Subject: walking exoskeleton for our clinics

Hello,

We supply walking-training equipment to rehabilitation clinics. We now need a lower limb rehabilitation exoskeleton: a frame worn over clothes and the wearer's own shoes that powers the hips and knees. The wearer balances on two forearm crutches and a therapist walks behind. We plan 60 a year.

Wearers weigh up to 100 kg, stand 1.60 to 1.85 m tall and measure up to 400 mm across the hips. Leg lengths and hip width must change between patients without tools. The frame must stand the wearer up, with about 30% of the weight on the crutches, take a step every two seconds without dragging the toes, and sit the wearer down. That needs 95° of bend at hip and knee, and 15° of hip extension.

Without crutches it should weigh under 30 kg and pass an 800 mm doorway at its widest setting. Each hip and knee joint may be at most 75 mm thick, because arms and crutches pass there. One charge must last four hours of therapy, half of it walking. Use is indoors, and no grease may reach clothing.

If power fails, the wearer must not collapse or slide out of the frame, and helpers must then be able to seat them. The therapist must be able to steady the frame with a 400 N pull, and stop a walk without letting go.

The wearer gives commands without letting go of the crutches. The grips of our crutches are open at the end: 24 mm bore for 30 mm, then 18.8 mm to a depth of 95 mm.

This is a premium product: safety and long service come before price, but waste does not. We are a precision machine shop with a small assembly room. At this volume we cannot pay for moulds or press tools.

Regards

# The design

## What one leg has to carry

Wearer and frame together are about 127 kg, or 1.25 kN. The crutches always take some of it, so I design for 1.2 kN on one foot.

- **Sideways moment at the hip.** The middle of the sole lies 112 mm inboard of the leg's drive plane, and 126 mm with the shank at its longest. 1.2 kN × 126 mm = 151 N m with the leg plumb. With the longest leg set 4° inward, the lever from the splay pivot grows to 204 mm: 245 N m.
- **Roll-over.** With the load 125 mm ahead of the ankle, 1.2 kN × 125 mm = 150 N m.
- **Rising.** I take 0.6 N m per kg for each knee: 0.6 × 127 = 76 N m for a few seconds.
- **Stepping.** The hip needs about 40 N m, and about 88 N m to hold the whole leg out level. Both are estimates to be tested.
- **Speed.** Bending the knee 60° in 0.8 s averages 75°/s and peaks near 118°/s on a smooth curve.

## Choices that shape the frame

| Question | Chosen | Alternative, and why it loses |
|---|---|---|
| Where the motor sits | In the thigh box, 90 mm from the joint axis, with a belt to the reducer | On the joint axis: 64 mm joint + 26 mm motor + 3 mm plate = 93 mm, over the 75 mm limit |
| Ankle | Passive hinge with a toe-lifting spring | Two more drives at about 2.2 kg each bring roughly 27.3 kg to 32 kg |
| Holding a leg length | Teeth, pressed together by levers | Friction: 3.9 kN on the inner thigh rail needs 3.9 / (2 × 0.15) = 13 kN of clamping from hand levers |
| Holding the joint without power | Brake on the fast side of the reducer | Brake on the joint: survives a broken belt, but must hold about 140 times the torque |

## One drive for four joints

Hip and knee share one unit. They differ mainly in the travel groove, the brake spring, the cable hood and two holes through the hip housing.

| Axis | Needed | Available |
|---|---|---|
| Hip | 40 N m stepping, 88 N m for seconds | 47 N m rated, 100 N m peak |
| Knee | 76 N m for seconds, 118°/s | 100 N m peak, 183°/s |

The motor gives 0.7 N m at 3,100 rpm. Through 100:1 at 70% efficiency that is 49 N m, and the strain wave reducer is rated at 47 N m, with a 110 N m peak. At 100 N m the motor gives 1.43 N m, so the belt pulls 1.43 / 0.01146 = 125 N of its 180 N.

The output is a fork, held on both sides. A crossed roller bearing carries the driven cheek and a 45 × 58 mm ball bearing the other. If the crossed roller took no tilting, the ball bearing would see 1.2 kN × (126 + 15) / 41.3 = 4.1 kN, against 5.4 kN static. With the longest leg set 4° inward the same sum gives 6.2 kN, so there the crossed roller must take its share; how much it takes has to be worked out before release. A lip seal and an O-ring close the greased reducer.

A milled lug in an arc groove stops each joint 2° beyond its controlled range: hip 21° back to 108° forward, knee 2° past straight to 112° bent.

## When the power goes

A sprung bolt drops into a six-armed star on the rotor. The star is pinched by a disc spring, so it slips instead of breaking the gear. At the knee, 0.15 × 180 N × 27.6 mm = 0.75 N m, which is 106 N m at the joint: above the 76 N m that holds the wearer and below the gear's 110 N m. Both margins hang on the guessed friction: 0.10 gives 71 N m and 0.16 gives 114, and the spring may slip first on its hub, at a smaller radius. The spread must be settled before release. A softer spring at the hip gives 62 N m, to hold the trunk up.

A knob on each box draws the bolt out by hand, so helpers can take the wearer's weight and seat them. A webbing sling between the thighs stops the wearer slipping down.

## Fitting different bodies

- **Hip width.** Two steel tubes a side, 20 mm in diameter with a 4 mm wall and 48 mm apart, slide in the pelvic beam. At the knuckle's face the foot load bends the pair by up to 1.2 kN × 165 mm = 198 N m, or 99,000 / 677 = 146 MPa in each tube. The same load comes in at the hip axis, 146 mm in front of the tubes: 1.2 kN × 146 mm = 175 N m, or 3.65 kN on each tube. Over the 83 mm that are free at full width this adds 3.65 × 83 / 2 = 151 N m at right angles, or 223 MPa. Together that is 267 MPa. With the hip's 100 N m peak and a handle's 70 N m, the 175 N m becomes 345 and the stress √(146² + 440²) = 464 MPa, which tempered steel with a yield of about 900 bears once; fatigue under the chrome, at 267 MPa a step, is still to be calculated. A 1.5 mm wall would save about 0.6 kg, but at 464 × 677 / 368 = 854 MPa it comes too near that yield.
- **Thigh.** Two 35 × 5 mm rails, 70 mm apart, set 370 to 490 mm in 5 mm steps. With the longest leg set 4° inward, the load passes 190 mm inboard of the clamp. The inner rail then takes 1.2 × (190 / 70 + 0.5) = 3.9 kN on eight teeth, about 121 MPa on their 4 mm flats.
- **Shank.** A slide in a channel sets 360 to 470 mm in 10 mm steps. It leans 10° inward to bring the foot under the body. Both cam levers must be open before the teeth part. Grease in this open channel would reach clothing, so the slide runs dry on a sprayed PTFE coating; 0.02 mm thick, it fits the 0.05 mm of play on each side.
- **Splay and foot tilt.** These are set rarely, with a key. Opposed M8 jack screws hold them without friction: 245 N m / 49 mm = 5.0 kN on one at the hip.

## Ankle and sole

A 12 mm pin runs in two lined bushes 24 mm apart. The sole's offset of 54 mm and the stop's force together put √(3.3² + 1.8²) = 3.8 kN on one bush, or 3,800 / (12 × 8) = 40 MPa. The spring gives an estimated 3 N m with the foot level. A 6 mm plate and 6 mm of rubber go under the wearer's shoe.

## Pieces and how they are made

At 60 a year, programs and simple jigs pay; moulds do not.

| Family | Material | Process and what it asks |
|---|---|---|
| Drive housings, cheeks, arms, knuckles, rails, shanks | 7075-T6 | Milled from plate; radiused inner corners, few set-ups |
| Pelvic beam, back case | 6061-T6 | Milled; beam bored from both ends |
| Output flange, retainer, handles | 7075-T6 | Turned |
| Input shaft | 42CrMo4 | Turned in two chuckings |
| Slide tubes | 42CrMo4 | Ground and hard chromed for the bushes |
| Back plate, footplates | 7075-T6 | Laser-cut flat, then countersunk and tapped |
| Box shells, cuff shells, lids | 5052-H32 | Laser-cut, and rolled or bent where curved |
| Domes, hoods, heel cups, back lid | PA12 | Sintered from powder; no tool |
| Treads, pads, straps | Rubber, foam, fabric | Cut and sewn |

Motors, reducers, bearings, belts, solenoids, battery packs, clamping levers, buckles and crutches are bought.

## Power, cables and commands

Two packs give 11.4 Ah. I estimate 3.4 A walking and 0.8 A standing or seated, a mean of 2.1 A. Using 80%, 9.1 / 2.1 = 4.3 hours.

One harness a side leaves the back case, loops behind the hip and enters the upper box. A second loop has slack for the thigh's 120 mm of travel. No cable crosses the knee, because both motors sit in the thigh.

Each therapist's handle ends in a normally closed button, so a broken lead also stops the walk. The controller on the right crutch talks by radio. Its 18.6 mm cell and 23.7 mm plug fit the given bores.

## Assembly and service

Output bearing and flange go into the housing first, then the reducer with its input cartridge, motor, belt, brake and covers. The rails join hip and knee drives; shanks, feet and cuffs follow. The legs bolt to the hip arms, then come harnesses, lids, corset and sling. The belt can be seen and tensioned through holes in the closed box.

## Check against the brief

| Target | Verdict |
|---|---|
| 100 kg wearer | To be load tested, above all with the longest leg set 4° inward, where the drives' ball bearings rely on the crossed rollers, and with hip torque on the slide tubes |
| 1.60 to 1.85 m | Met for average proportions: at about 0.245 of height, thigh and shank need 390 to 455 mm, and both reach 370 to 470 mm; the clinics must tell us their longest shanks |
| 400 mm hips | Met: 441 mm between the sling screws, the narrowest place |
| Lengths and width without tools | Met: levers |
| 95° bend, 15° extension | Met: 108° and 112°, 21° |
| Rising, sitting down; two-second step | To be tested; the knee's torque and speed suffice by calculation, the hip's torque in rising is not yet worked out |
| Toes clear the floor | To be tested |
| Under 30 kg | To be tested on the scales; estimated at about 27.3 kg |
| 800 mm doorway | Met: about 715 mm at full width and splay |
| Joint under 75 mm | Open until the brake is drawn on the input shaft: 64 mm over the caps without it; rails and levers stand out further, along the thigh |
| Four hours | 4.3 hours estimated with new packs; to be tested. A loss of 8% in capacity brings it under four, so larger packs or a replacement limit are needed |
| No grease on clothing | To be tested: the reducers are sealed. The shank slide lies in an open channel but has no grease: it runs dry on an air-cured PTFE coating, as baking one on would soften the 7075-T6; it will need renewing as it wears |
| No collapse or sliding out; seating without power | Missed when a belt breaks, which frees its joint; otherwise to be tested: each brake is passed by its slip torque |
| 400 N on a handle | To be load tested: at the top of the grip, 400 × 115 / 296 = 155 MPa, and the 70 N m it puts on the slide tubes, on top of the foot load's 175 N m, is counted in their 464 MPa |
| Stopping from the handle | Met: a button on each, about 40 mm above the grip, within the thumb's reach |
| Crutch grip | Met at nominal size: 18.6 in 18.8 mm, 23.7 in 24 mm, and 94.5 of 95 mm deep; the bores' tolerances must be asked of the buyer |
| Commands without letting go | To be tested: the buttons sit at the end of the right grip |
| Long service | Not shown: the lives of reducers, belts and bearings, and the slide tubes' fatigue, need calculating |
| Cost | Not costed |

One weak spot I do not accept: a belt that breaks outright frees its joint, since the brake is on the motor, and the wearer can fall. The belt stays an inspection item, but the brake must move to the reducer's input shaft and drop when the motor and joint encoders disagree; its room within the 75 mm has to be worked out.

Other weak spots:
- Unbroken walking lasts only 9.1 / 3.4 = 2.7 hours.
- The mass budget was 24.2 kg with crutches, and the detailed pieces exceed it. This stays open until they are lightened or the budget is reset.
- Each output bearing needs a seal sleeve faced to suit, so a new bearing takes a new sleeve.

The model that follows still has the brake on the motor, and that holds up release.

design.py (build123d, millimetres) builds the pieces and their assembly, and ends with product, the parts list, where each made piece names the folder of its shop programs. Its other words: bodies: what moves as one, the first standing still; joins: how the copies of a body hold; joints: a tree, each at 0 in the pose drawn; stops: copies that meet at the end of a range; couples: gears, screws, belts and cables; springs: their two ends; order: each copy with the way it comes from, and how far; show: about six seconds of the product at work; beside: lies by the product; slings: cloth or cord fast to two bodies; carries: the load of its use; yearly: how many are made in a year; spec: the ratings, loads, sizes and flows of such a product; drives: what moves each axis; tools: tool points with their payload; balances: it walks, flies, swims or balances; harnesses: wires and cables with their ends, holds and runs, cut to length; tolerances: datums, sizes and fits that matter, by piece. Part 1 of 5:

FILE: design.py
"""Lower limb rehabilitation exoskeleton: driven hips and knees, sprung ankles, a back unit and two crutches."""
from collections import defaultdict
from math import acos, asin, atan2, cos, degrees, radians, sin, sqrt, tan

from build123d import *


# ---- Skeleton, as set for this wearer. She faces -y; her left leg is at +x.
HALF_WIDTH, THIGH, SHANK, ANKLE_HEIGHT = 200, 435, 390, 90
ARM_LENGTH, ARM_RISE = 160, 24                 # hip axis to drum centre, back and up
SHANK_SLANT, SLANT_X, SLANT_Z = 10, -8, -106   # the shank leans inward from this point under the knee
POSE = {"left": dict(hip=32, knee=59, ankle=12), "right": dict(hip=0, knee=12, ankle=12)}
HIP_RANGE, KNEE_RANGE, ANKLE_RANGE = (-21, 108), (-2, 112), (-25, 15)
WIDTH_RANGE, THIGH_RANGE, SHANK_RANGE = (-10, 72), (370, 490), (360, 470)
SPLAY_RANGE, EVERSION_RANGE = (-4, 3), (-5, 5)
OVERTRAVEL = 2                                 # hard stops beyond the controller's limits
HIP_HEIGHT = THIGH + SHANK * cos(radians(POSE["right"]["knee"])) + ANKLE_HEIGHT
CLEAR = {2: 2.4, 2.5: 2.9, 3: 3.4, 4: 4.5, 5: 5.5, 6: 6.6, 8: 9}
LEAD_IN, PRESS = 0.5, 0.02                     # pins and large bearing rings sit so much tight
BOND, FLOAT = 0.02, 0.02                       # play of a seat that takes retaining compound, and of a bearing ring that floats
DOWEL_SLIP, DOWEL_POSITION = 0.05, 0.02        # a dowel's second hole is reamed so much wider, and both are placed within this zone
EDGE_BREAK = 0.3                               # milled off the edges of pieces too large to tumble


def polar(r, angle, about=(0, 0)):
    return about[0] + r * cos(radians(angle)), about[1] + r * sin(radians(angle))


def circle_of(r, count, start=0, about=(0, 0)):
    return [polar(r, start + 360 * k / count, about) for k in range(count)]


def grid(xs, ys):
    return [(x, y) for x in xs for y in ys]


def both_sides(half):
    """Corners to the right of the Y axis, followed by their mirror images."""
    return half + [(-x, *rest) for x, *rest in half[::-1]]


def swung(points, angle, about=(0, 0)):
    """Points, with their corner radii, turned about the origin and then moved to about."""
    c, s = cos(radians(angle)), sin(radians(angle))
    return [(about[0] + c * x - s * y, about[1] + s * x + c * y, *rest) for x, y, *rest in points]


# ---- Drive unit, four alike. X runs from the joint axis along the box, Y forward, Z to the output side.
BOX_HALF, BOX_END, BOX_FRONT, BOX_BACK, BOX_WAIST = 27.5, 183, 54, -50, 50
SHELL_T, LID_T, END_T, LID_START = 1.2, 2.5, 3, 5
RING_R, CORE_HALF, CHEEK_R, SHELL_RELIEF = 50, 19, 51, 52
INNER_HALF, CORE_END, BACK_CENTRE = BOX_HALF - SHELL_T, BOX_END - END_T, BOX_BACK + BOX_HALF
CORE_BACK, BOARD_FLOOR, BOARD_SEAT, BOARD_BAY = -39.5, 38.5, 41, (28, 167)
CHEEK_IN, CHEEK_T, NECK_HALF, NECK_END, CAP_R, CAP_T = 23, 6, 23, 88, 38, 3
CHEEK_OUT = CHEEK_IN + CHEEK_T
CHEEK_GROOVE = 4
BAND_WIDTH, BAND_T, BAND_WRAP, BAND_TAB = 30, 0.8, 228, 4.5
SPLINE_D, SPLINE_Z, FLEX_Z, PILOT_D = 85, (-2, 5), (12, 15), 24   # strain wave set of size 25
GENERATOR_Z, SHAFT_FLANGE_Z, GEAR_RATIO = 4.3, 7.1, 100
ROLLER_BORE, ROLLER_D, ROLLER_Z = 70, 86, 11                      # crossed roller RA7008
LIP_R, LIP_Z, WEB_Z = 36.8, 9.8, 9.5                              # the flange's lip under the inner ring, and the housing's web below it
INNER_NIP, OUTER_NIP = 0.04, 0.1                                  # sleeve and retainer reach their rings so much before they could seat
NIP_BAND = 0.03                                                   # the inner ring comes up to 0.12 narrow, so each sleeve is faced to suit, within so much
SEAL_BORE, SEAL_D, FACE_Z = 74, 82, 22.5
PLATE_Z, PLATE_RECESS = -7.2, 1.9                                 # the bearing plate's rim keeps the spline screws' tips clear of the turning lip
IDLE_BORE, IDLE_D, IDLE_WIDTH, IDLE_OUT = 45, 58, 7, 29.8
CAP_RECESS = IDLE_OUT - CHEEK_OUT + 0.4
INPUT_BEARING_Z, BELT_Z, BELT_WIDTH, PULLEY_R, PULLEY_TEETH = -7.5, -13.6, 9, 11.1, 24   # GT3, 3 mm pitch
MOTOR_X, MOTOR_D, MOTOR_LENGTH, MOTOR_Z, MOTOR_PLATE_T = 90, 69, 26, -4.5, 3
LEAD_HOLE, LEAD_HOLE_D, WAVE_GAP = (0, 17.5), 5.5, 0.5
STOP_R, STOP_WIDTH, STOP_ARC, STOP_HEIGHT = 41, 11, (80, 100), 4  # the hard stop's lug: 130 MPa at 200 N m
STAR_Z, STAR_R, STAR_ROOT, STAR_T, STAR_ARMS = MOTOR_Z + MOTOR_LENGTH, 33, 18, 1.5, 6    # pin brake on the rotor's back
BRAKE_HUB_D, BRAKE_SPRING, BRAKE_FLANGE, BRAKE_SCREWS = 16, 0.8, 1.5, circle_of(5, 3)
BOLT_STROKE, BOLT_T, BOLT_BACK, BOLT_FLOOR = 4.5, 6, 138, 7
SHELF_Z, SOLENOID_X, SOLENOID_Z, SOLENOID_SCREWS = (1, 5), (141, 167), 11.5, [(147, 0), (161, 0)]
RELEASE_Z, FINGER_Z, RELEASE_SWING, HOOK_X = (17, 25), 22, 17, 146.5                     # hand release of the brake
KNOB_Z, KNOB_LENGTH, BED_BOSS_R = sum(RELEASE_Z) / 2, 30, 5.5
BELT_WINDOW, BELT_WINDOW_D, KEY_HOLE_D, PRY_HOLE = (75, 9), 9.5, 5.5, (-17, 7)           # the belt is seen and tensioned with the box shut
HOOD_X, HOOD_SIZE, HOOD_HEIGHT, HOOD_ROOF, HOOD_SEAT, HOOD_TIE = 153, (36, 24), 21.5, 2, 15, 22
HOOD_WELLS, HOOD_WELL_D, HOOD_SCREWS = [(-7, 0), (7, 0)], 12, [(-13, 8), (13, 8)]
HOOD_MOUTHS = {"hip": [(HOOD_WELLS[0], 180), (HOOD_WELLS[1], -35)], "knee": [(HOOD_WELLS[1], -135)]}   # where and which way the cables leave
BOARD_T, DRIVER_ENDS, DRIVER_WIDTH, DRIVER_X = 1.6, (-42, 48), 49, 86
LID_SCREWS = grid((15, 173), (-21.5, 21.5))
BAND_SCREWS = (-10.5, 0, 10.5)
SHELL_SCREW, END_SCREWS = (48.5, 32), (-30, 44)
SPLINE_SCREWS, FLEX_SCREWS, GENERATOR_SCREWS = circle_of(37.5, 12), circle_of(16, 12), circle_of(15, 4, 45)
OUTPUT_SCREWS, OUTPUT_DOWELS = circle_of(27, 8, 22.5), circle_of(22, 2, 45)
RETAINER_SCREWS, CAP_SCREWS = circle_of(46.5, 6), circle_of(32.5, 4)
COVER_SCREWS, COVER_DOWELS = ([polar(46.5, a) for a in angles] for angles in ((36, 120, 180, 252, 324), (63, 150, 288)))
NECK_SCREWS = grid((62, 79), (-13, 13))
MOTOR_SCREWS, TENSION_SCREWS = circle_of(12.5, 4, 45), grid((-29, 29), (-29, 29))
ENCODER_SCREWS, DRIVER_SCREWS = [(-17, 0), (17, 0)], grid((-36, 20), (-15, 15))
RAIL_Y, RAIL_WIDTH, RAIL_T, BED_T, BED_HALF, BED_PITCH = 7, 35, 5, 5, 30, 23
CLAMP_X, BED_X, BRIDGE_T, RAIL_PIN = 133, 173.5, 6.5, 6
STUD_BRIDGE_T, STUD_LENGTH = 7, 100
RAIL_TOP = BED_T + RAIL_T
BED_TOP, BRIDGE_TOP, STUD_BRIDGE_TOP = RAIL_TOP - 0.2, RAIL_TOP + BRIDGE_T, RAIL_TOP + STUD_BRIDGE_T   # the bed's walls end under the rail's face, so the rail is clamped
BED_HOLES, RAIL_DOWELS = grid((CLAMP_X, BED_X), (RAIL_Y - BED_PITCH, RAIL_Y + BED_PITCH)), grid((CLAMP_X, BED_X), (0,))
RELEASE_AT = BED_HOLES[0]
THIGH_STEP, RAIL_TOOTH, RAIL_TOOTH_ROW, BRIDGE_KEY, BRIDGE_LIFT = 5, (2.4, 1), (6, 10), (14, 4), 1.25
BRIDGE_TEETH = [(k - 1.5) * THIGH_STEP for k in range(4)]

# ---- Pelvis and back
DRUM_Y, DRUM_Z = polar(ARM_LENGTH, ARM_RISE)
DRUM_R, DRUM_TOP, DRUM_BOTTOM, DOME_HEIGHT, DOME_SCREWS = 52, 62, -55, 27, [(-27, 0), (27, 0)]
RECESS_D, RECESS_DEPTH, DOME_SEAT = 88, 5, 17  # both faces of the drum are recessed
SPLAY_PIN, SPLAY_JACK, EAR_Z, EAR_FACES, JACK_PITCH = 12, 49, 56, (-26.8, -26), 1.25        # the lower and upper ear end the range
BEAM_HALF, BEAM_DEPTH, BEAM_HEIGHT, TUBE_D, TUBE_WALL, TUBE_Z, TUBE_LENGTH = 150, 30, 78, 20, 4, 24, 176
TUBE_UNDERSIZE = 0.05                          # ground so before chroming: 19.97 after it, the f7 shaft of an ISO 3547 wrapped bush
KNUCKLE_FACE, TUBE_SEAT, TUBE_PIN, BUSH_D, BUSH_LENGTH = -39, -12, -24, 23, 50
SCALE_T, SCALE_RECESS, SCALE_SCREWS, WIDTH_LEVER = 3, 3.2, (-30, -19), 135
HANDLE_LENGTH, HANDLE_D, HANDLE_BORE, HANDLE_THREAD, HANDLE_COLLAR = 116, 24, 15, 16, 10
HEAD_D, HEAD_Z, HEAD_TILT, HEAD_ENDS = 28, 20, 60, (-15, 26)   # the head turns the button toward the helper
HANDLE_PIN = -6.5                              # a cross pin locks the thread; its hole in the handle is drilled with the handle tight
BEAM_SCREWS, CENTRE_SCREWS, CENTRE_CLIPS, CENTRE_T = grid((-45, 45), (-7, 7)), [(-15, 0), (15, 0)], [(-66, -50), (66, -50)], 3
BEAM_R, BUSH_STOPS = 12, grid([s * (BEAM_HALF - BUSH_LENGTH - LEAD_IN - 1.5) for s in (-1, 1)], (-TUBE_Z, TUBE_Z))
REST_D, REST_LENGTH, REST_X = 20, 15, 53         # two buffers on which the case rests at its lowest
BACK_T, CASE_Z, CASE_WIDTH, CASE_HEIGHT, CASE_DEPTH, CASE_WALL, CASE_R = 10, 62, 200, 290, 50, 2, 16
CASE_SCREWS, CASE_GLANDS, GLAND_Z, PANEL_Z = grid((-89, 89), (11, 279)), (-11, 11), 37, 32
PANEL = {"Power button": (-45, 16), "Emergency stop": (0, 16), "Charge socket": (45, 12)}             # place and hole
PACK_SIZE, PACKS, PACK_POSTS, POST_Z, HOLDER_Z = (70, 132, 38), [(-62.3, 95), (62.3, 95)], [(0, 60), (0, 124)], 12, 42
MAIN_SIZE, MAIN_AT, MAIN_SCREWS, BOSS_Z = (140, 94), (-18, 215), grid((-65, 65), (-42, 42)) + [(-8, -20)], 9
COMPUTER_AT, COMPUTER_SCREWS = (72, 216), grid((-11.5, 11.5), (-29, 29))
BACK_TRAVEL, LUMBAR_Z = 40, 38
LIGHTS, BACK_LID_HEIGHT = [(20, 36), (28, 36), (36, 36)], 18                                          # on the main board

# ---- Shank, ankle and foot. X points outward.
SLANT_LENGTH = (SHANK + SLANT_Z) / cos(radians(SHANK_SLANT))
SHANK_INSET = SLANT_LENGTH * sin(radians(SHANK_SLANT)) - SLANT_X
SHANK_TRAVEL = [(v - SHANK) / cos(radians(SHANK_SLANT)) for v in SHANK_RANGE]
CHANNEL_HALF, CHANNEL_DEPTH, CHANNEL_ENDS, SLIDE_X, SLIDE_HALF = 12, 38, (-205, 14), (-8, 7), 14
CHANNEL_SCREWS, SHANK_STUDS, NUT_BAR_T = grid((-7.5, 7.5), (-15, 5)), (-190, -140), 10
SHANK_STEP, TOOTH_HALF, TOOTH_WIDTH, TOOTH_HEIGHT = 10 / cos(radians(SHANK_SLANT)), 6.5, 4, 1   # teeth carry the wearer, at each mark of the scale
SHANK_TEETH, SHANK_LIFT = [CHANNEL_ENDS[0] + (2.5 + k) * SHANK_STEP for k in range(4)], TOOTH_HEIGHT + 0.1
GUARD_SCREWS, SHIN_LEVER_Z = grid((-17, 17), (-70.5, -54.5)), -108
SHIN_PINS = grid((-15, 15), (SHIN_LEVER_Z,))
# The pin is tight in the tongue and turns in a bush in each ear, 24 apart. With the foot load 54 inboard and the stop's force one bears 3.8 kN, 39 MPa
TONGUE_HALF, CLEVIS_HALF, ANKLE_PIN, ANKLE_BUSH, ANKLE_PLAY = 7, 16.5, 12, (14, 8), 0.03
CLEVIS_GAP = TONGUE_HALF + 1.05
ANKLE_STOP_Z, HORN_FRONT, STOP_SCREW = 42, -36, 35
ANVIL_Z, ANVIL_T, ANVIL_SCREWS = 41, 6, [(0, -5), (0, 5)]
MAST_TOP, MAST_T, HORN_POST, POST_GROOVE = (12, 97), 6, (-40, -9), 9
# Two jack screws in the bracket's outer wall set the eversion: the foot load's 65 N m is 4.1 kN on one, 170 MPa under its point
EVERSION_PIN, EVERSION_JACK, EVERSION_REACH, PRONG_IN, PRONG_OUT = -41, 16, 22.5, 20, 28
BRACKET_HALF, WALL_IN, WALL_OUT, WALL_RIB = 8, 9, 16, 19                    # the wall ends the range
FOOT_X, FOOTPLATE_T, TREAD_T, FOOT_SCREWS = -54, 6, 6, grid((0,), (-58, -34, 0, 32))
BRACKET_ENDS = (-68, 40)
SOLE_TOP = FOOTPLATE_T + TREAD_T - ANKLE_HEIGHT
SOLE = [(-14, 85, 30), (-98, 85, 40), (-100, -30, 200), (-112, -130, 120), (-104, -205, 36), (-5, -205, 40), (3, -125, 150), (1, -90, 25), (10, -72, 12), (10, 44, 12)]
HEEL_AT, HEEL_R, HEEL_SCREWS = (FOOT_X, 42), 41, [polar(28, a) for a in (20, 90, 160)]
FOOT_STRAPS, FOOT_STRAP_R, FOOT_STRAP_T, FOOT_STRAP_SCREW = {"Instep": (-92, 14), "Toe": (-150, 5)}, 46, 3, 33   # place and rise

# ---- Cuffs and harness
CUFF_SCREWS = [(-7, 0), (7, 0)]
THIGH_CUFF = dict(x=86, half=63, back=66, wing=31, height=128, waist=70, strap=50, pitch=66, screws=swung(CUFF_SCREWS, 0, (0, -7)))
SHIN_CUFF = dict(x=98, half=55, back=58, wing=22, height=118, waist=68, strap=45, pitch=62, screws=swung(CUFF_SCREWS, 0, (0, 25)))
CUFF_T, CUFF_FLAT, CUFF_BEND, CUFF_WING, CUFF_EAR, CUFF_BAR = 4, 40, 12, 35, 19, 7   # a shallow cradle that seats any limb
CUFF_FRONT, CUFF_FLAP, CUFF_SHIFT, FOAM_T, LINER_T, WEB_T = -6, 108, 25, 5, 8, 2
BAR_T, WEB_SLOT = 4, 6                         # webbing passes a slot, and folds back round the bar beside it
FOLD = BAR_T + WEB_T
CUFF_PARTING, FOOT_PARTING, BELT_PARTING, PARTING_GAP = 64, 144, 30, 2          # degrees round to where each strap opens under its buckle
CUFF_RATCHET, FOOT_RATCHET, RATCHET_RIVETS = -48, 128, [(0, -14.2), (0, 14.2)]
THIGH_BRACKET_T, SHIN_BRACKET_T, SHIN_LEG_T, SHIN_TAB, SHIN_KNOB_X = 5, 6.5, 12, -33, 6
CUFF_ALONG = (CLAMP_X + BED_X) / 2
CORSET_T, CORSET_HALF, CORSET_CORNER, CORSET_SIDE, FLANK_R, BELLY_R = 5, 153, 90, 40, 130, 70
CORSET_SCREWS, BELT_HEIGHTS, BELT_WEB, PAD_Z, FRONT_PAD_T = grid((-22, 22), (105, 150)), (-14, 84), 38, 39, 5
BACK_FACE = DRUM_Y - BEAM_DEPTH / 2 - BACK_T
SHOULDER_TOP, SHOULDER_SPAN, SHOULDER_LEAN, SHOULDER_T, SHOULDER_R = (56, 408), 210, 12, 5, 92
SLING_WIDTH, SLING_BACK, SLING_R, SLING_BAR, SLING_LAP = 60, 104, 40, (42, 50), 24
PLY, TUCK_R = WEB_T + 0.1, 8                   # plies that are sewn together, and the curve in which they meet
EYELET_PLAY = 0.3
ADJUSTER_X, ADJUSTER_BAR, BUCKLE_BAR, BUCKLE_HALF = -68, 8, 22, 26   # the bars begin so far from the middle
FOOT_EYELET = dict(m=4, shank=9, grip=FOOT_STRAP_T, flange=15, top=4)
BACK_EYELET = dict(m=5, shank=11, grip=CORSET_T, flange=18, top=6.5)
WEBBING_EYELET = BACK_EYELET | dict(grip=3.5, flange=20)                         # squeezes two plies by 15%
SLING_EYELET = dict(m=6, shank=13, grip=BAR_T + 0.2, flange=22, top=7)           # the sling's anchor swivels on it

# ---- Crutches: tip on the floor, lean about y, turn about the tube
CRUTCHES = {"left": ((603, -251), -20.5, 35), "right": ((-462, -248), 11.5, -8)}
GRIP_Z, GRIP_RISE, GRIP_LENGTH, GRIP_BORE = 888, 13, 118, 24
GRIP_SCREW, GRIP_SCREW_SEAT = (0, -20), 14.5   # under the grip, from its end
CONTROLLER_LENGTH, CONTROLLER_SCREWS, CONTROLLER_BOARD, CONTROLLER_LIP = 37.5, [(0, 15), (0, -15)], (28, 32), 1.5
SIDE_BUTTON, BUTTON_FACE, END_BUTTON, CONTROLLER_CAP_T = (4, 16), 16.6, (7, 8), 2
DISPLAY_FACE, CHARGE_LIGHT, SEAM_WIDTH, SEAM_DEPTH = 20.2, (0, 5.2), 0.8, 0.4

# ---- Sockets on the boards, and what their pins carry
PACK_VOLTS, LEG_NETS, ENCODER_NETS = 25.55, ["GND", "+24V", "CAN_H", "CAN_L"], ["+3V3", "GND", "SCK", "MISO", "MOSI", "CS"]
ENCODER_PLUG, DRIVER_PLUGS = (0, -7), {"J1": (33, -16.1), "J2": (33, 16.1), "J3": (33, 0), "J4": (-37.5, 5), "J5": (-23, 13), "J6": (27.2, -11)}
MAIN_PLUGS = {"J1": (-32, -38), "J2": (52, -38), "J3": (5, -30), "J4": (36, -30), "J5": (7, -41), "J6": (29, -41), "J7": (-27, 30), "J8": (-4, 30), "J9": (52, 32), "J10": (63, 6)}
CONTROLLER_PLUGS = {"J2": (3.5, 3.8), "J3": (4.5, 11), "J4": (0, -4.5)}

BASE = (Align.CENTER, Align.CENTER, Align.MIN)
HANG = (Align.CENTER, Align.CENTER, Align.MAX)
CUT = Mode.SUBTRACT


# ======================================================================== features
def face(axis, at, out=1):
    """A plane square to an axis. Its two coordinates are the other two axes in order, whichever way (out) it looks."""
    def place(u, v):
        origin = {"x": (at, u, v), "y": (u, at, v), "z": (u, v, at)}[axis]
        return Plane(origin, x_dir=(0, 1, 0) if axis == "x" else (1, 0, 0), z_dir=[out * (axis == a) for a in "xyz"]).location
    return place


def holes(on, spots, d, depth):
    with Locations(*[on(*spot) for spot in spots]):
        Cylinder(d / 2, depth, align=HANG, mode=CUT)


def bosses(on, spots, d, height):
    with Locations(*[on(*spot) for spot in spots]):
        Cylinder(d / 2, height, align=BASE)


def seats(on, spots, d, depth, mouth=None):
    """Bores with a lead-in."""
    mouth = mouth or d + 2 * LEAD_IN
    holes(on, spots, d, depth)
    with Locations(*[on(*spot) for spot in spots]):
        Cone(d / 2, mouth / 2, (mouth - d) / 2, align=HANG, mode=CUT)


def countersunk(on, spots, m, depth):
    """For ISO 10642 heads."""
    seats(on, spots, CLEAR[m], depth, 2.24 * m)


def outline(points, r=0):
    """A polygon; a third number at a corner is its radius."""
    with BuildSketch(mode=Mode.PRIVATE) as sketch:
        Polygon(*[p[:2] for p in points], align=None)
        for x, y, *own in points:
            if radius := (own[0] if own else r):
                fillet(sketch.vertices().sort_by_distance((x, y, 0))[0], radius)
    return sketch.sketch


def box_outline(x0, x1, y0, y1, r=0):
    return outline([(x0, y0), (x1, y0), (x1, y1), (x0, y1)], r)


def slot(a, b, width):
    run = Vector(b) - Vector(a)
    with BuildSketch(mode=Mode.PRIVATE) as sketch:
        with Locations(Vector(a) + run / 2):
            SlotCenterToCenter(run.length, width, rotation=degrees(atan2(run.Y, run.X)))
    return sketch.sketch


def prism(sketch, start, end, mode=Mode.ADD, axis="z"):
    """Extrudes a sketch, or a list of them, along an axis from start to end."""
    plane = {"x": Plane.YZ.offset(start), "y": Plane.XZ.offset(-start), "z": Plane.XY.offset(start)}[axis]
    faces = [plane * f for one in (sketch if isinstance(sketch, list) else [sketch]) for f in one.faces()]
    extrude(faces, end - start, dir=[axis == a for a in "xyz"], mode=mode)


def turned(profile, mode=Mode.ADD):
    """Revolves (radius, z) corners about Z."""
    revolve([Plane.XZ * f for f in outline(profile).faces()], Axis.Z, mode=mode)


def sleeve(bore, d, z0, z1, mode=Mode.ADD):
    turned([(bore / 2, z0), (d / 2, z0), (d / 2, z1), (bore / 2, z1)], mode)


def hexagon(flats, z0, z1, mode=Mode.ADD):
    prism(outline(circle_of(flats / sqrt(3), 6)), z0, z1, mode)


def on_arc(frame, r, angle):
    """Stands on a circle about the frame's Z, X along it."""
    return frame * Rot(0, 0, angle) * Plane.YZ.offset(r).location


def ratchet_holes(centre, r, angle):
    holes(lambda u, v: on_arc(Pos(*centre), r + 1, angle) * Pos(u, v), RATCHET_RIVETS, 3.1, 6)


class Strip:
    """Sheet of thickness t bent about Z. Its middle line leaves start along heading; a leg is a length, or (inner radius, angle), left turns positive."""

    def __init__(self, t, start, heading, legs):
        self.t, self.start, self.heading, self.legs = t, start, heading, legs

    def at(self, leg, share=0.0, left=0.0):
        """The point so far along a leg, and so far to the left of the middle line."""
        point, heading = self.start, self.heading
        for k, step in enumerate(self.legs[:leg + 1]):
            part = share if k == leg else 1
            if isinstance(step, tuple):
                r, side = step[0] + self.t / 2, 90 if step[1] > 0 else -90
                point = polar(r, heading + step[1] * part - side, polar(r, heading + side, point))
                heading += step[1] * part
            else:
                point = polar(step * part, heading, point)
        return polar(left, heading + 90, point)

    def section(self):
        half, last = self.t / 2, len(self.legs) - 1
        with BuildSketch(mode=Mode.PRIVATE) as sketch:
            with BuildLine():
                for k, step in enumerate(self.legs):
                    for left in (-half, half):
                        if isinstance(step, tuple):
                            ThreePointArc(*[self.at(k, share, left) for share in (0, 0.5, 1)])
                        else:
                            Line(self.at(k, 0, left), self.at(k, 1, left))
                Line(self.at(0, 0, -half), self.at(0, 0, half))
                Line(self.at(last, 1, -half), self.at(last, 1, half))
            make_face()
        return sketch.sketch

    def extrude(self, width, corner=0):
        """The strip at one width about z = 0, its four corners rounded."""
        with BuildPart(mode=Mode.PRIVATE) as blank:
            prism(self.section(), -width / 2, width / 2)
            if corner:
                ends = self.at(0), self.at(len(self.legs) - 1, 1)
                fillet([min(blank.edges(), key=lambda e: (e.center() - Vector(*end, z)).length) for end in ends for z in (-width / 2, width / 2)], corner)
        add(blank.part)


# ======================================================================== drive unit
def drive_housing(clamp_hole):
    notch_r = 4
    notch = (BOX_WAIST - notch_r, -sqrt((RING_R + notch_r) ** 2 - (BOX_WAIST - notch_r) ** 2))
    near, far = BOARD_BAY
    with BuildPart() as housing:
        with BuildSketch() as plan:
            Circle(RING_R)
            add(outline([(0, 0), notch, (BOX_WAIST, notch[1]), (BOX_WAIST, CORE_BACK, 2), (CORE_END, CORE_BACK), (CORE_END, BOX_FRONT),
                         (LID_START, BOX_FRONT), (LID_START, RING_R), (0, RING_R)]))
            add(box_outline(near, far, BOARD_FLOOR, BOX_FRONT + 5, 4), mode=CUT)
            with Locations(notch):
                Circle(notch_r, mode=CUT)
        extrude(amount=CORE_HALF, both=True)
        with BuildSketch():                                   # lid bridge, end wall and bosses reach the shell
            add(box_outline(LID_START, near, BOARD_FLOOR, BOX_FRONT))
            Circle(CHEEK_R + 0.5, mode=CUT)
            add(box_outline(far, CORE_END, BACK_CENTRE, BOX_FRONT))
            with Locations(*BED_HOLES[:2]):
                Circle(BED_BOSS_R)
            with Locations(SHELL_SCREW):
                Circle(4)
        extrude(amount=INNER_HALF, both=True)
        output, idle, front = face("z", CORE_HALF), face("z", -CORE_HALF, -1), face("y", BOX_FRONT)
        seats(output, [(0, 0)], ROLLER_D + BOND, CORE_HALF - ROLLER_Z)
        holes(face("z", ROLLER_Z), [(0, 0)], 81, ROLLER_Z - WEB_Z)
        holes(output, [(0, 0)], 66, 2 * CORE_HALF)
        seats(idle, [(0, 0)], SPLINE_D, CORE_HALF + SPLINE_Z[1])
        prism(slot((MOTOR_X - 1, 0), (MOTOR_X + 1, 0), MOTOR_D + 1.6), -CORE_HALF, CORE_HALF, CUT)
        prism(box_outline(MOTOR_X - 36.8, MOTOR_X + 36.8, -36, 36, 5), -CORE_HALF, MOTOR_Z, CUT)
        prism(box_outline(30, 60, -16, 16), -CORE_HALF, PLATE_Z, CUT)                  # belt way
        prism(slot(polar(38, 48), polar(56, 48), 7), -CORE_HALF, -14, CUT)             # encoder lead way
        for z0, z1 in ((-INNER_HALF, SHELF_Z[0]), (SHELF_Z[1], INNER_HALF)):            # cable bay, on both sides of the solenoid's shelf
            prism(box_outline(139, 167, -32.5, 33, 4) + box_outline(160, 176, -9, 23, 5), z0, z1, CUT)
        prism([box_outline(139, 167, -32.5, -9, 4), outline([(139, 8.5), (176, 8.5, 5), (176, 23, 5), (167, 23, 0), (167, 33), (139, 33)], 4)], *SHELF_Z, CUT)
        prism(box_outline(112, 145, 8.5, 23.5), -6, CORE_HALF, CUT)                    # motor lead way
        prism(box_outline(120, 140, -BOLT_T / 2 - 0.1, BOLT_T / 2 + 0.1), BOLT_FLOOR, CORE_HALF, CUT)   # guides the brake bolt
        with BuildSketch(Plane.XY.offset(RELEASE_Z[0])):                               # the release lever turns on a boss
            add(box_outline(112, 145, CORE_BACK, 0))
            with Locations(RELEASE_AT):
                Circle(BED_BOSS_R, mode=CUT)
        extrude(amount=CORE_HALF - RELEASE_Z[0], mode=CUT)
        prism(box_outline(MOTOR_X - 36, MOTOR_X + 34, -35, -5, 5), 9, CORE_HALF, CUT)  # lightens the corners behind the motor
        prism(box_outline(140, 163, -15, 15, 4), 28, BOX_FRONT, CUT, "y")              # window to the driver
        prism([box_outline(far - 10, CORE_END - 2.5, s * 4, s * 17.5, 3.5) for s in (-1, 1)], BOARD_FLOOR, BOX_FRONT, CUT, "y")   # lighten the end wall
        driver = [(DRIVER_X + x, z) for x, z in DRIVER_SCREWS]
        bosses(face("y", BOARD_FLOOR), driver, 7, BOARD_SEAT - BOARD_FLOOR)
        holes(face("y", BOARD_SEAT), driver, 3, 8)
        holes(face("z", ROLLER_Z), SPLINE_SCREWS, 3, ROLLER_Z - SPLINE_Z[1])
        holes(output, RETAINER_SCREWS, 3, 9)
        holes(idle, COVER_SCREWS, 3, 9)
        holes(idle, COVER_DOWELS, 4 - PRESS, 10.5)
        holes(face("z", SHELF_Z[1]), SOLENOID_SCREWS, CLEAR[3], SHELF_Z[1] - SHELF_Z[0])
        holes(face("z", MOTOR_Z, -1), swung(TENSION_SCREWS, 0, (MOTOR_X, 0)), 4, 11)
        holes(face("z", INNER_HALF), BED_HOLES, 6, 22)
        holes(face("z", -INNER_HALF, -1), BED_HOLES, 6, 22)
        if clamp_hole:
            holes(face("z", INNER_HALF), BED_HOLES[:2], clamp_hole, 2 * INNER_HALF)
        holes(face("z", INNER_HALF), [SHELL_SCREW], 4, 10)
        holes(face("z", -INNER_HALF, -1), [SHELL_SCREW], 4, 10)
        holes(front, LID_SCREWS, 3, 8)
        holes(face("y", RING_R), [(0, z) for z in BAND_SCREWS], 3, 5.5)
        holes(face("x", CORE_END), [(y, 0) for y in END_SCREWS], 4, 10)
        prism(slot(*swung(HOOD_WELLS, 0, (HOOD_X, 0)), HOOD_WELL_D), CORE_BACK, CORE_BACK + 12, CUT, "y")   # the plugs pass it
        holes(face("y", CORE_BACK, -1), swung(HOOD_SCREWS, 0, (HOOD_X, 0)), 3, 6.5)
    return housing.part


def make_drive_housing():
    return drive_housing(None)


def make_hip_drive_housing():
    """The studs of the thigh clamp pass through it."""
    return drive_housing(CLEAR[6])


PILOT_FLOOR = FLEX_Z[0] + 5 + WAVE_GAP                         # the 688 floats in its seat, against a wave washer
FLANGE_PROFILE = [(0, PILOT_FLOOR + 1), (6.5, PILOT_FLOOR + 1), (6.5, PILOT_FLOOR), (8 + FLOAT / 2, PILOT_FLOOR), (8 + FLOAT / 2, FLEX_Z[0] + LEAD_IN), (8 + LEAD_IN, FLEX_Z[0]),
                  (PILOT_D / 2 - 0.01, FLEX_Z[0]), (PILOT_D / 2 - 0.01, FLEX_Z[1]), (32.5, FLEX_Z[1]), (32.5, LIP_Z)]
FLANGE_OUTSIDE = [(LIP_R, LIP_Z), (LIP_R, ROLLER_Z), (ROLLER_BORE / 2, ROLLER_Z),   # h5: the thin ring keeps its clearance
                  (ROLLER_BORE / 2, CHEEK_IN - LEAD_IN), (ROLLER_BORE / 2 - LEAD_IN, CHEEK_IN), (PILOT_D / 2 - 0.01, CHEEK_IN),
                  (PILOT_D / 2 - 0.01, CHEEK_IN + 2.5), (PILOT_D / 2 - LEAD_IN, CHEEK_IN + 3)]


def make_output_flange():
    with BuildPart() as flange:
        turned(FLANGE_PROFILE + FLANGE_OUTSIDE + [(0, CHEEK_IN + 3)])
        for spots, d in ((FLEX_SCREWS, 4), (OUTPUT_SCREWS, 5), (OUTPUT_DOWELS, 4 - PRESS)):
            holes(face("z", CHEEK_IN), spots, d, CHEEK_IN - FLEX_Z[1])
    return flange.part


SLEEVE_R, SLEEVE_TOP = (ROLLER_BORE + 0.1) / 2, CHEEK_IN + INNER_NIP
SLEEVE_OUTSIDE = [(SEAL_BORE / 2 - LEAD_IN, SLEEVE_TOP), (SEAL_BORE / 2, SLEEVE_TOP - LEAD_IN), (SEAL_BORE / 2, CORE_HALF)]


def make_seal_sleeve():
    """The drive cheek presses it on the crossed roller's inner ring, and that on the flange's lip. The seal runs on it.
    Its length is the gauged depth from the flange's face to the seated ring, plus the nip; it is drawn for a ring of full width."""
    with BuildPart() as ring:
        turned([(SLEEVE_R, CORE_HALF), (SLEEVE_R, SLEEVE_TOP)] + SLEEVE_OUTSIDE)
    return ring.part


SHAFT_END, FLAT_END, SHAFT_FLAT = BELT_Z - 4.8, BELT_Z + 3, 3.5
JOURNAL_R, SPIGOT_R = ((d + 0.006) / 2 for d in (10, 8))       # k5, for bearings 6800 and 688
HUB_R = (IDLE_BORE - FLOAT) / 2                                # g6: the 6809 slides on, and the fork finds its own width
SHAFT_OUTSIDE = [(3.5, SHAFT_END), (3.99, SHAFT_END + LEAD_IN), (3.99, INPUT_BEARING_Z), (4.7, INPUT_BEARING_Z), (JOURNAL_R, INPUT_BEARING_Z + 0.3), (JOURNAL_R, INPUT_BEARING_Z + 5),
                 (6.2, INPUT_BEARING_Z + 5), (6.2, SPLINE_Z[0]), (PILOT_D / 2 - LEAD_IN, SPLINE_Z[0]), (PILOT_D / 2 - 0.01, SPLINE_Z[0] + LEAD_IN), (PILOT_D / 2 - 0.01, GENERATOR_Z),
                 (19.5, GENERATOR_Z), (19.5, SHAFT_FLANGE_Z), (5, SHAFT_FLANGE_Z), (5, FLEX_Z[0]), (SPIGOT_R, FLEX_Z[0]), (SPIGOT_R, FLEX_Z[0] + 4.5), (3.5, FLEX_Z[0] + 5)]


def make_input_shaft():
    with BuildPart() as shaft:
        turned([(0, SHAFT_END)] + SHAFT_OUTSIDE + [(0, FLEX_Z[0] + 5)])
        countersunk(face("z", SHAFT_FLANGE_Z), GENERATOR_SCREWS, 3, SHAFT_FLANGE_Z - GENERATOR_Z)
        prism(box_outline(SHAFT_FLAT, 5, -4, 4), SHAFT_END, FLAT_END, CUT)             # flat for the set screw
    return shaft.part


ORING_Z, ORING_GROOVE = (PLATE_Z + SPLINE_Z[0]) / 2, (83.4, 1.4)
PLATE_OUTSIDE = [(12, INPUT_BEARING_Z - 0.9), (13, PLATE_Z), (SPLINE_D / 2 - 0.02, PLATE_Z), (SPLINE_D / 2 - 0.02, SPLINE_Z[0] - 0.3), (SPLINE_D / 2 - 0.3, SPLINE_Z[0])]
PLATE_INSIDE = [(8, INPUT_BEARING_Z - 0.9), (8, INPUT_BEARING_Z), (9.5 + BOND / 2, INPUT_BEARING_Z), (9.5 + BOND / 2, -3.2), (10, -2.7), (33, -2.7), (33.7, SPLINE_Z[0])]


def make_bearing_plate():  # seat of a 6800
    with BuildPart() as plate:
        turned(PLATE_OUTSIDE + PLATE_INSIDE[::-1])
        sleeve(ORING_GROOVE[0], SPLINE_D, ORING_Z - ORING_GROOVE[1] / 2, ORING_Z + ORING_GROOVE[1] / 2, CUT)
        sleeve(2 * PLATE_OUTSIDE[1][0], 68, PLATE_Z, PLATE_Z + PLATE_RECESS, CUT)
        holes(face("z", SPLINE_Z[0]), SPLINE_SCREWS, CLEAR[3], SPLINE_Z[0] - PLATE_Z)
    return plate.part


RETAINER_OUTSIDE = [(ROLLER_D / 2, CORE_HALF), (ROLLER_D / 2, CORE_HALF + OUTER_NIP), (CHEEK_R, CORE_HALF + OUTER_NIP), (CHEEK_R, FACE_Z)]
RETAINER_INSIDE = [(SEAL_D / 2, CORE_HALF), (SEAL_D / 2, FACE_Z - 0.3), (SEAL_D / 2 + 0.3, FACE_Z)]


def make_bearing_retainer():
    """Its land bears on the crossed roller's outer ring alone, so the screws clamp that ring on the housing's shoulder."""
    with BuildPart() as ring:
        turned(RETAINER_OUTSIDE + RETAINER_INSIDE[::-1])
        countersunk(face("z", FACE_Z), RETAINER_SCREWS, 3, 4)
    return ring.part


def make_belt_cover():
    with BuildPart() as cover:
        turned([(0, -CORE_HALF), (CHEEK_R, -CORE_HALF), (CHEEK_R, -FACE_Z), (HUB_R, -FACE_Z),
                (HUB_R, LEAD_IN - IDLE_OUT), (HUB_R - LEAD_IN, -IDLE_OUT), (20.5, -IDLE_OUT), (20.5, -FACE_Z + 0.5), (0, -FACE_Z + 0.5)])
        prism([slot(spot, (1.2 * spot[0], 0), 5) & outline(circle_of(21.5, 24)) for spot in ENCODER_SCREWS], -FACE_Z, -FACE_Z + 0.5)
        with BuildSketch(Plane.XY.offset(-CORE_HALF)):        # spigot, open toward the belt
            Circle(SPLINE_D / 2 - 0.03)
            Circle(33, mode=CUT)
            add(box_outline(10, RING_R, -RING_R, RING_R), mode=CUT)
        extrude(amount=3)
        with BuildSketch(Plane.XY.offset(-FACE_Z)):           # the hard stop's lug
            SlotArc(Edge.make_circle(STOP_R, start_angle=STOP_ARC[0], end_angle=STOP_ARC[1]), STOP_WIDTH)
        extrude(amount=-STOP_HEIGHT)
        outside = face("z", -FACE_Z, -1)
        countersunk(outside, COVER_SCREWS, 3, 4)
        holes(outside, ENCODER_SCREWS, 2, 4)
        holes(outside, [LEAD_HOLE], LEAD_HOLE_D, 4)
        holes(outside, COVER_DOWELS, 4 + DOWEL_SLIP, 4)
    return cover.part


def make_motor_plate():
    with BuildPart() as plate:
        prism(outline([p for a in range(0, 360, 90) for p in swung([(35, -35, 5), (35, -21, 3), (23, -14, 5), (23, 14, 5), (35, 21, 3)], a)]), -MOTOR_PLATE_T, 0)   # only its corners bear on the housing
        prism([slot((x - 1, y), (x + 1, y), CLEAR[4]) for x, y in TENSION_SCREWS], -MOTOR_PLATE_T, 0, CUT)
        below = face("z", -MOTOR_PLATE_T, -1)
        holes(below, [(0, 0)], 10, MOTOR_PLATE_T)
        holes(below, [PRY_HOLE], CLEAR[3], MOTOR_PLATE_T)     # a pin through the belt window levers the motor along its slots
        countersunk(below, MOTOR_SCREWS, 3, MOTOR_PLATE_T)
        holes(below, swung(ENCODER_SCREWS, 90), 2, MOTOR_PLATE_T)
    return plate.part


def cheek_blank():
    """One side of the output fork; its outer face is up, its neck points along X."""
    with BuildPart(mode=Mode.PRIVATE) as cheek:
        with BuildSketch() as plan:
            Circle(CHEEK_R)
            add(outline([(0, -NECK_HALF), (NECK_END, -NECK_HALF, 5), (NECK_END, NECK_HALF, 5), (0, NECK_HALF)]))
            fillet(plan.vertices().filter_by_position(Axis.X, 40, CHEEK_R - 1), 12)
        extrude(amount=CHEEK_T)
        chamfer(cheek.edges().group_by(Axis.Z)[-1], 1.5)
        chamfer(cheek.edges().group_by(Axis.Z)[0], 0.8)       # leads the hip arm or knee block into the fork
        countersunk(face("z", CHEEK_T), NECK_SCREWS, 6, CHEEK_T)
        holes(face("z", CHEEK_T), CAP_SCREWS, 3, CHEEK_T)
    return cheek.part


def make_drive_cheek():
    with BuildPart() as cheek:
        add(cheek_blank())
        seats(face("z", 0, -1), [(0, 0)], PILOT_D, CHEEK_T)
        countersunk(face("z", CHEEK_T), OUTPUT_SCREWS, 5, CHEEK_T)
        holes(face("z", CHEEK_T), OUTPUT_DOWELS, 4 + DOWEL_SLIP, CHEEK_T)
        with BuildSketch():                                   # lightens the rim, away from the neck
            SlotArc(Edge.make_circle(43, start_angle=80, end_angle=280), 10)
        extrude(amount=CHEEK_GROOVE, mode=CUT)
    return cheek.part


def neck_angle(joint, flexion):
    """Where the fork's neck points, seen in the drive unit."""
    return 270 - ARM_RISE - flexion if joint == "hip" else 180 + flexion


def idle_cheek(joint, travel):
    a, b = sorted(neck_angle(joint, v) for v in (travel[0] - OVERTRAVEL, travel[1] + OVERTRAVEL))
    with BuildPart() as cheek:
        add(cheek_blank())
        seats(face("z", CHEEK_T), [(0, 0)], IDLE_D - PRESS, CHEEK_T)
        with BuildSketch():                                   # the stop lug's groove
            SlotArc(Edge.make_circle(STOP_R, start_angle=a - STOP_ARC[1], end_angle=b - STOP_ARC[0]), STOP_WIDTH + 0.4)
        extrude(amount=STOP_HEIGHT, mode=CUT)
    return cheek.part


def make_hip_idle_cheek():
    return idle_cheek("hip", HIP_RANGE)


def make_knee_idle_cheek():
    return idle_cheek("knee", KNEE_RANGE)


def cap(underside):
    with BuildPart() as disc:
        turned(underside + [(CAP_R, 0), (CAP_R, CAP_T - 1.5), (CAP_R - 1.5, CAP_T), (26, CAP_T), (26, CAP_T - 0.8), (22.5, CAP_T - 0.8), (22.5, CAP_T), (0, CAP_T)])
        countersunk(face("z", CAP_T), CAP_SCREWS, 3, CAP_T)
    return disc.part


def make_cheek_cap():
    return cap([(0, CAP_RECESS), (29, CAP_RECESS), (29, 0)])


def make_magnet_cap():
    """It bears on the outer ring of the 6809, and clears the inner."""
    ring = IDLE_OUT - CHEEK_OUT
    return cap([(0, 0), (3.05, 0), (3.05, -2), (4.5, -2), (4.5, CAP_RECESS), (27, CAP_RECESS), (27, ring), (IDLE_D / 2 + 0.1, ring), (IDLE_D / 2 + 0.1, 0)])


BAND = Strip(BAND_T, (BAND_TAB, RING_R + BAND_T / 2), 180, [BAND_TAB, (RING_R, BAND_WRAP)])
SHELL = Strip(SHELL_T, (BOX_HALF - SHELL_T / 2, BOX_FRONT), -90, [BOX_FRONT - BACK_CENTRE, (INNER_HALF, -180), BOX_FRONT - BACK_CENTRE])


def make_joint_band():
    with BuildPart() as band:
        BAND.extrude(BAND_WIDTH)
        holes(face("y", RING_R + 1), [(0, z) for z in BAND_SCREWS], CLEAR[3], 2)
    return band.part


def shell_side():
    """One flat side of the box."""
    with BuildSketch(mode=Mode.PRIVATE) as side:
        add(outline([(LID_START, BOX_FRONT), (LID_START, 0), (BOX_WAIST, 0), (BOX_WAIST, BACK_CENTRE), (CORE_END, BACK_CENTRE), (CORE_END, BOX_FRONT)]))
        Circle(SHELL_RELIEF, mode=CUT)
        with Locations(*BED_HOLES, *swung(RAIL_DOWELS, 0, (0, RAIL_Y))):
            Circle(3.5, mode=CUT)
        with Locations(SHELL_SCREW):
            Circle(2.4, mode=CUT)
    return side.sketch


def make_box_shell():
    with BuildPart() as window:                               # cut in the flat, so its long sides point at the roll's axis
        prism(Pos(HOOD_X, 0) * centred((HOOD_SIZE[0] + 1, HOOD_SIZE[1] + 4), 0), BOX_BACK - 1, CORE_BACK, axis="y")
        prism(outline([(BACK_CENTRE, 0)] + [polar(40, 180 + a, (BACK_CENTRE, 0)) for a in (-28.5, 28.5)]), BOX_WAIST, CORE_END, Mode.INTERSECT, "x")
    with BuildPart() as shell:
        with BuildSketch(Plane.YZ.offset(BOX_WAIST)):
            with Locations((BACK_CENTRE, 0)):
                Circle(BOX_HALF)
                Circle(INNER_HALF, mode=CUT)
                Rectangle(BOX_HALF, 2 * BOX_HALF, align=(Align.MIN, Align.CENTER), mode=CUT)
        extrude(amount=CORE_END - BOX_WAIST)
        prism(shell_side(), INNER_HALF, BOX_HALF)
        prism(shell_side(), -BOX_HALF, -INNER_HALF)
        add(window.part, mode=CUT)
        prism(outline([(BACK_CENTRE, 0)] + [polar(40, 180 - a, (BACK_CENTRE, 0)) for a in (42, 63)]), RELEASE_AT[0] - 11, RELEASE_AT[0] + 2.05, CUT, "x")   # the release knob's slot
        idle = face("z", -BOX_HALF, -1)
        holes(idle, [BELT_WINDOW], BELT_WINDOW_D, SHELL_T)
        for x, y in swung(TENSION_SCREWS, 0, (MOTOR_X, 0)):   # a key reaches each tension screw
            rolled = Pos(x, BACK_CENTRE) * Rot(degrees(asin(min(y - BACK_CENTRE, 0) / BOX_HALF)), 0, 0) * idle(0, max(y - BACK_CENTRE, 0))
            holes(lambda u, v: rolled, [(0, 0)], KEY_HOLE_D, 2 * SHELL_T)
    return shell.part


def make_box_lid():
    with BuildPart() as lid:
        prism(box_outline(LID_START, BOX_END, -BOX_HALF, BOX_HALF, 2), 0, LID_T)
        countersunk(face("z", LID_T), LID_SCREWS, 3, LID_T)
    return lid.part


def make_box_end():
    with BuildPart() as end:
        with BuildSketch():
            add(box_outline(BACK_CENTRE, BOX_FRONT, -BOX_HALF, BOX_HALF))
            with Locations((BACK_CENTRE, 0)):
                Circle(BOX_HALF)
        extrude(amount=END_T)
        countersunk(face("z", END_T), [(y, 0) for y in END_SCREWS], 4, END_T)
    return end.part


def make_box_cap():
    """Closes the shell round the housing at the joint end."""
    half = INNER_HALF - 0.15
    with BuildPart() as plug:
        prism(slot((BACK_CENTRE, 0), (0, 0), 2 * half), BOX_WAIST - 3, BOX_WAIST + 3, axis="x")
        prism(outline(swung([(-2, BOX_BACK), (3, BOX_BACK), (3, -8), (-3, -8), (-3, -42)], 0, (BOX_WAIST, 0))), -BOX_HALF, BOX_HALF, Mode.INTERSECT)
        prism(box_outline(BOX_WAIST, CORE_END, CORE_BACK, 0) + box_outline(0, CORE_END, -29, 0), -CORE_HALF - 0.1, CORE_HALF + 0.1, CUT)
        holes(face("z", BOX_HALF), [(0, 0)], 2 * CHEEK_R + 1.2, 2 * BOX_HALF)
    return plug.part

def cable_hood(mouths):
    """Turns the cables along the back of the thigh, clear of the seat. They are laid in from below, and tied under its tongues."""
    roof = HOOD_HEIGHT - HOOD_ROOF
    with BuildPart() as hood:
        prism(centred(HOOD_SIZE, 3), 0, HOOD_HEIGHT)
        for well, heading in mouths:
            prism(slot(well, polar(HOOD_TIE + 2, heading, well), 7), roof, HOOD_HEIGHT)
            prism(slot(well, polar(40, heading, well), 7.5), 0, roof, CUT)
            holes(face("z", roof), [well], HOOD_WELL_D, roof)
        holes(face("z", HOOD_HEIGHT), HOOD_SCREWS, CLEAR[3], HOOD_HEIGHT)
        holes(face("z", HOOD_HEIGHT), HOOD_SCREWS, 6, HOOD_HEIGHT - HOOD_SEAT)
    return hood.part


def make_hip_cable_hood():
    return cable_hood(HOOD_MOUTHS["hip"])


def make_knee_cable_hood():
    return cable_hood(HOOD_MOUTHS["knee"])


def make_brake_star():
    """Pinched on the rotor by a disc spring, so that it slips when the bolt catches a running motor."""
    with BuildPart() as star:
        with BuildSketch() as plan:
            Circle(STAR_ROOT)
            for tip in circle_of(STAR_R, STAR_ARMS, 180 / STAR_ARMS):
                add(slot((0, 0), tip, 6))
            Circle(STAR_R, mode=Mode.INTERSECT)
            fillet([v for v in plan.vertices() if abs(Vector(v).length - STAR_ROOT) < 0.01 and abs(v.Y) > 1], 3)
        extrude(amount=STAR_T)
        holes(face("z", STAR_T), [(0, 0)], BRAKE_HUB_D + 0.2, STAR_T)
    return star.part


BRAKE_HUB_TOP = STAR_T + BRAKE_SPRING + BRAKE_FLANGE
BRAKE_HUB_OUTSIDE = [(BRAKE_HUB_D / 2 - 0.3, 0), (BRAKE_HUB_D / 2, 0.3), (BRAKE_HUB_D / 2, STAR_T + BRAKE_SPRING), (10, STAR_T + BRAKE_SPRING), (10, BRAKE_HUB_TOP)]


def make_brake_hub():
    with BuildPart() as hub:
        turned([(0, 0)] + BRAKE_HUB_OUTSIDE + [(0, BRAKE_HUB_TOP)])
        countersunk(face("z", BRAKE_HUB_TOP), BRAKE_SCREWS, 3, BRAKE_HUB_TOP)
    return hub.part


def make_disc_spring(t):  # as fitted
    with BuildPart() as disc:
        turned([(8.15, BRAKE_SPRING - t), (14.5, 0), (15.75, 0), (15.75, t), (9.4, BRAKE_SPRING), (8.15, BRAKE_SPRING)])
    return disc.part


def make_brake_bolt():
    """Drawn back, as under power: X as in the drive, Y to the output side. Its nose reaches over the rotor, 3 mm into the star.
    The notch before its hook is so long that the bolt works freely round the release lever's finger."""
    nose, foot, under = MOTOR_X + STAR_R - 3 + BOLT_STROKE, MOTOR_X + MOTOR_D / 2 + 1.5 + BOLT_STROKE, STAR_Z + 0.3
    top, tail, notch = RELEASE_Z[1], 2 * SOLENOID_Z - SHELF_Z[1] + 0.4, FINGER_Z - 0.3
    hook = [(BOLT_BACK, tail), (HOOK_X + 4, tail), (HOOK_X + 4, top), (HOOK_X, top), (HOOK_X, notch, 0.3), (BOLT_BACK, notch, 0.3), (BOLT_BACK, top)]
    with BuildPart() as bolt:
        prism(outline([(foot, BOLT_FLOOR + 0.2), (BOLT_BACK, BOLT_FLOOR + 0.2), *hook, (nose, top), (nose, under, 0), (foot, under, 1.5)], 0.5), -BOLT_T / 2, BOLT_T / 2)
        holes(face("x", BOLT_BACK), [(SOLENOID_Z, 0)], 3, BOLT_BACK - foot)
    return bolt.part


def make_release_lever():
    """About its boss. Slid toward the joint, the knob swings the finger against the bolt's hook and draws the bolt out of the star.
    The knob's tip clamps on the boss, so the lever stays released, or cannot be knocked there."""
    finger = BOLT_BACK + 0.3 - RELEASE_AT[0]
    with BuildPart() as lever:
        prism(outline([(-8, 8, 7.9), (-8, -6, 6), (-4, -13, 1), (4, -13, 1), (finger + 3.4, -6, 6), (finger + 3.4, 1, 3), (3, 8, 3)]), *RELEASE_Z)
        prism(outline([(0, 0), (finger + 3.4, -2), (finger + 3.4, 19.2, 1.6), (finger, 19.2, 1.6), (finger, 8, 4.5), (0, 8)]), FINGER_Z, RELEASE_Z[1])
        bosses(face("z", RELEASE_Z[1]), [(0, 0)], 14, INNER_HALF - 0.2 - RELEASE_Z[1])
        seats(face("z", RELEASE_Z[0], -1), [(0, 0)], 2 * BED_BOSS_R + 0.2, INNER_HALF)
        holes(face("y", -13, -1), [(0, KNOB_Z)], 4, 10)
    return lever.part


def make_brake_solenoid():
    with BuildPart() as frame:
        prism(box_outline(*SOLENOID_X, -7.5, 7.5), SHELF_Z[1], 2 * SOLENOID_Z - SHELF_Z[1])
        holes(face("x", BOLT_BACK, -1), [(0, SOLENOID_Z)], 6.1, 20)
        holes(face("z", SHELF_Z[1], -1), SOLENOID_SCREWS, 3, 3)
    return frame.part


def make_brake_plunger():
    with BuildPart() as plunger:
        bosses(face("x", BOLT_BACK), [(0, SOLENOID_Z)], 6, 20)
        bosses(face("x", BOLT_BACK, -1), [(0, SOLENOID_Z)], 3, 6)
    return plunger.part


def make_rail_bed():
    groove, key = RAIL_WIDTH / 2 + 0.05, BRIDGE_KEY[0] / 2
    x, y = swung(TENSION_SCREWS, 0, (MOTOR_X, -RAIL_Y))[-1]
    with BuildPart() as bed:
        prism(outline([(56, -15, 10), (112, -BED_HALF, 20), (BOX_END, -BED_HALF, 4), (BOX_END, BED_HALF, 4), (112, BED_HALF, 20), (56, 15, 10)]), 0, BED_TOP)
        prism(outline([(50, -40), (122, -40), (122, -groove, 2), (190, -groove), (190, groove), (122, groove, 2), (122, 40), (50, 40)]), BED_T, BED_TOP, CUT)
        prism(box_outline(CLAMP_X - key, CLAMP_X + key, -40, 40), BED_T, BED_TOP, CUT)   # takes the bridge's keys
        prism([outline([(68, -8), (112, -19), (112, 19), (68, 8)], 6), box_outline(CLAMP_X + 8, BED_X - 8, -13, 13, 6)], 0, BED_T, CUT)
        holes(face("z", BED_TOP), grid((CLAMP_X, BED_X), (-BED_PITCH, BED_PITCH)), CLEAR[6], BED_TOP)
        holes(face("z", BED_T), RAIL_DOWELS, RAIL_PIN - PRESS, BED_T)
        holes(face("z", BED_T), [(x, -y), (x, y)], 4.2, BED_T)                           # over a tension screw
    return bed.part


def rail_teeth(places, width):
    return [slot((x, s * RAIL_TOOTH_ROW[0]), (x, s * RAIL_TOOTH_ROW[1]), width) for x in places for s in (-1, 1)]


def rail_bridge(t, places, d):
    """Clamps the rail on the bed. Its teeth stand in the rail's notches, its keys in the bed's walls."""
    key = BRIDGE_KEY[0] / 2 - 0.04
    with BuildPart() as bridge:
        prism(box_outline(-11, 11, -BED_HALF, BED_HALF, 4), 0, t)
        prism([box_outline(-key, key, s * (RAIL_WIDTH / 2 + 0.3), s * BED_HALF, 1) for s in (-1, 1)], t, t + BRIDGE_KEY[1])
        chamfer(bridge.edges().group_by(Axis.Z)[-1], LEAD_IN)
        prism(rail_teeth(BRIDGE_TEETH, RAIL_TOOTH[0]), t, t + RAIL_TOOTH[1])
        holes(face("z", 0, -1), grid((0,), places), d, t + BRIDGE_KEY[1])
    return bridge.part


def make_rail_bridge():
    return rail_bridge(BRIDGE_T, (-BED_PITCH, BED_PITCH), CLEAR[6])


def make_stud_bridge():
    """On the inner rail. Its two studs reach through the hip drive to the levers, which so clamp both rails; the sling hangs in its middle."""
    return rail_bridge(STUD_BRIDGE_T, (-BED_PITCH, 0, BED_PITCH), 6)


def make_thigh_rail():
    """X is the distance from the knee axis. The slot's ends stop the thigh at its shortest and longest."""
    short, long = (v - CLAMP_X for v in THIGH_RANGE)
    notches = sorted({at + x for at in (CLAMP_X, *range(short, long + 1, THIGH_STEP)) for x in BRIDGE_TEETH})
    with BuildPart() as rail:
        prism(box_outline(CLAMP_X - 13, long + 12, -RAIL_WIDTH / 2, RAIL_WIDTH / 2, 6), 0, RAIL_T)
        prism(slot((short + 0.2, 0), (long - 0.2, 0), RAIL_PIN + 0.4), 0, RAIL_T, CUT)
        holes(face("z", RAIL_T), RAIL_DOWELS, RAIL_PIN + FLOAT, RAIL_T)
        holes(face("z", RAIL_T), [(x, 0) for x in (153, 195, 215)], 9, RAIL_T)
        prism(rail_teeth(notches, RAIL_TOOTH[0] + 0.1), RAIL_T - RAIL_TOOTH[1] - 0.1, RAIL_T, CUT)
        ticks = [v - BOX_END for v in range(THIGH_RANGE[0], THIGH_RANGE[1] + 1, 10)]
        prism([slot((x, 13), (x, 16), 1.2) for x in ticks], RAIL_T - 0.3, RAIL_T, CUT)
    return rail.part


def bare_board(shape, screws, d):
    with BuildPart() as board:
        prism(shape, 0, BOARD_T)
        if screws:
            holes(face("z", BOARD_T), screws, d, BOARD_T)
    return board.part


def centred(size, r):
    return box_outline(-size[0] / 2, size[0] / 2, -size[1] / 2, size[1] / 2, r)


def make_driver_board():
    (x0, x1), y, notch = DRIVER_ENDS, DRIVER_WIDTH / 2, DRIVER_PLUGS["J5"][0]        # the motor encoder's lead comes up through the notch
    edge = [(notch + 6, y, 1), (notch + 6, y - 5, 1.5), (notch - 6, y - 5, 1.5), (notch - 6, y, 1)]
    return bare_board(outline([(x0, -y), (x1, -y), (x1, y), *edge, (x0, y)], 2), DRIVER_SCREWS, 3.2)
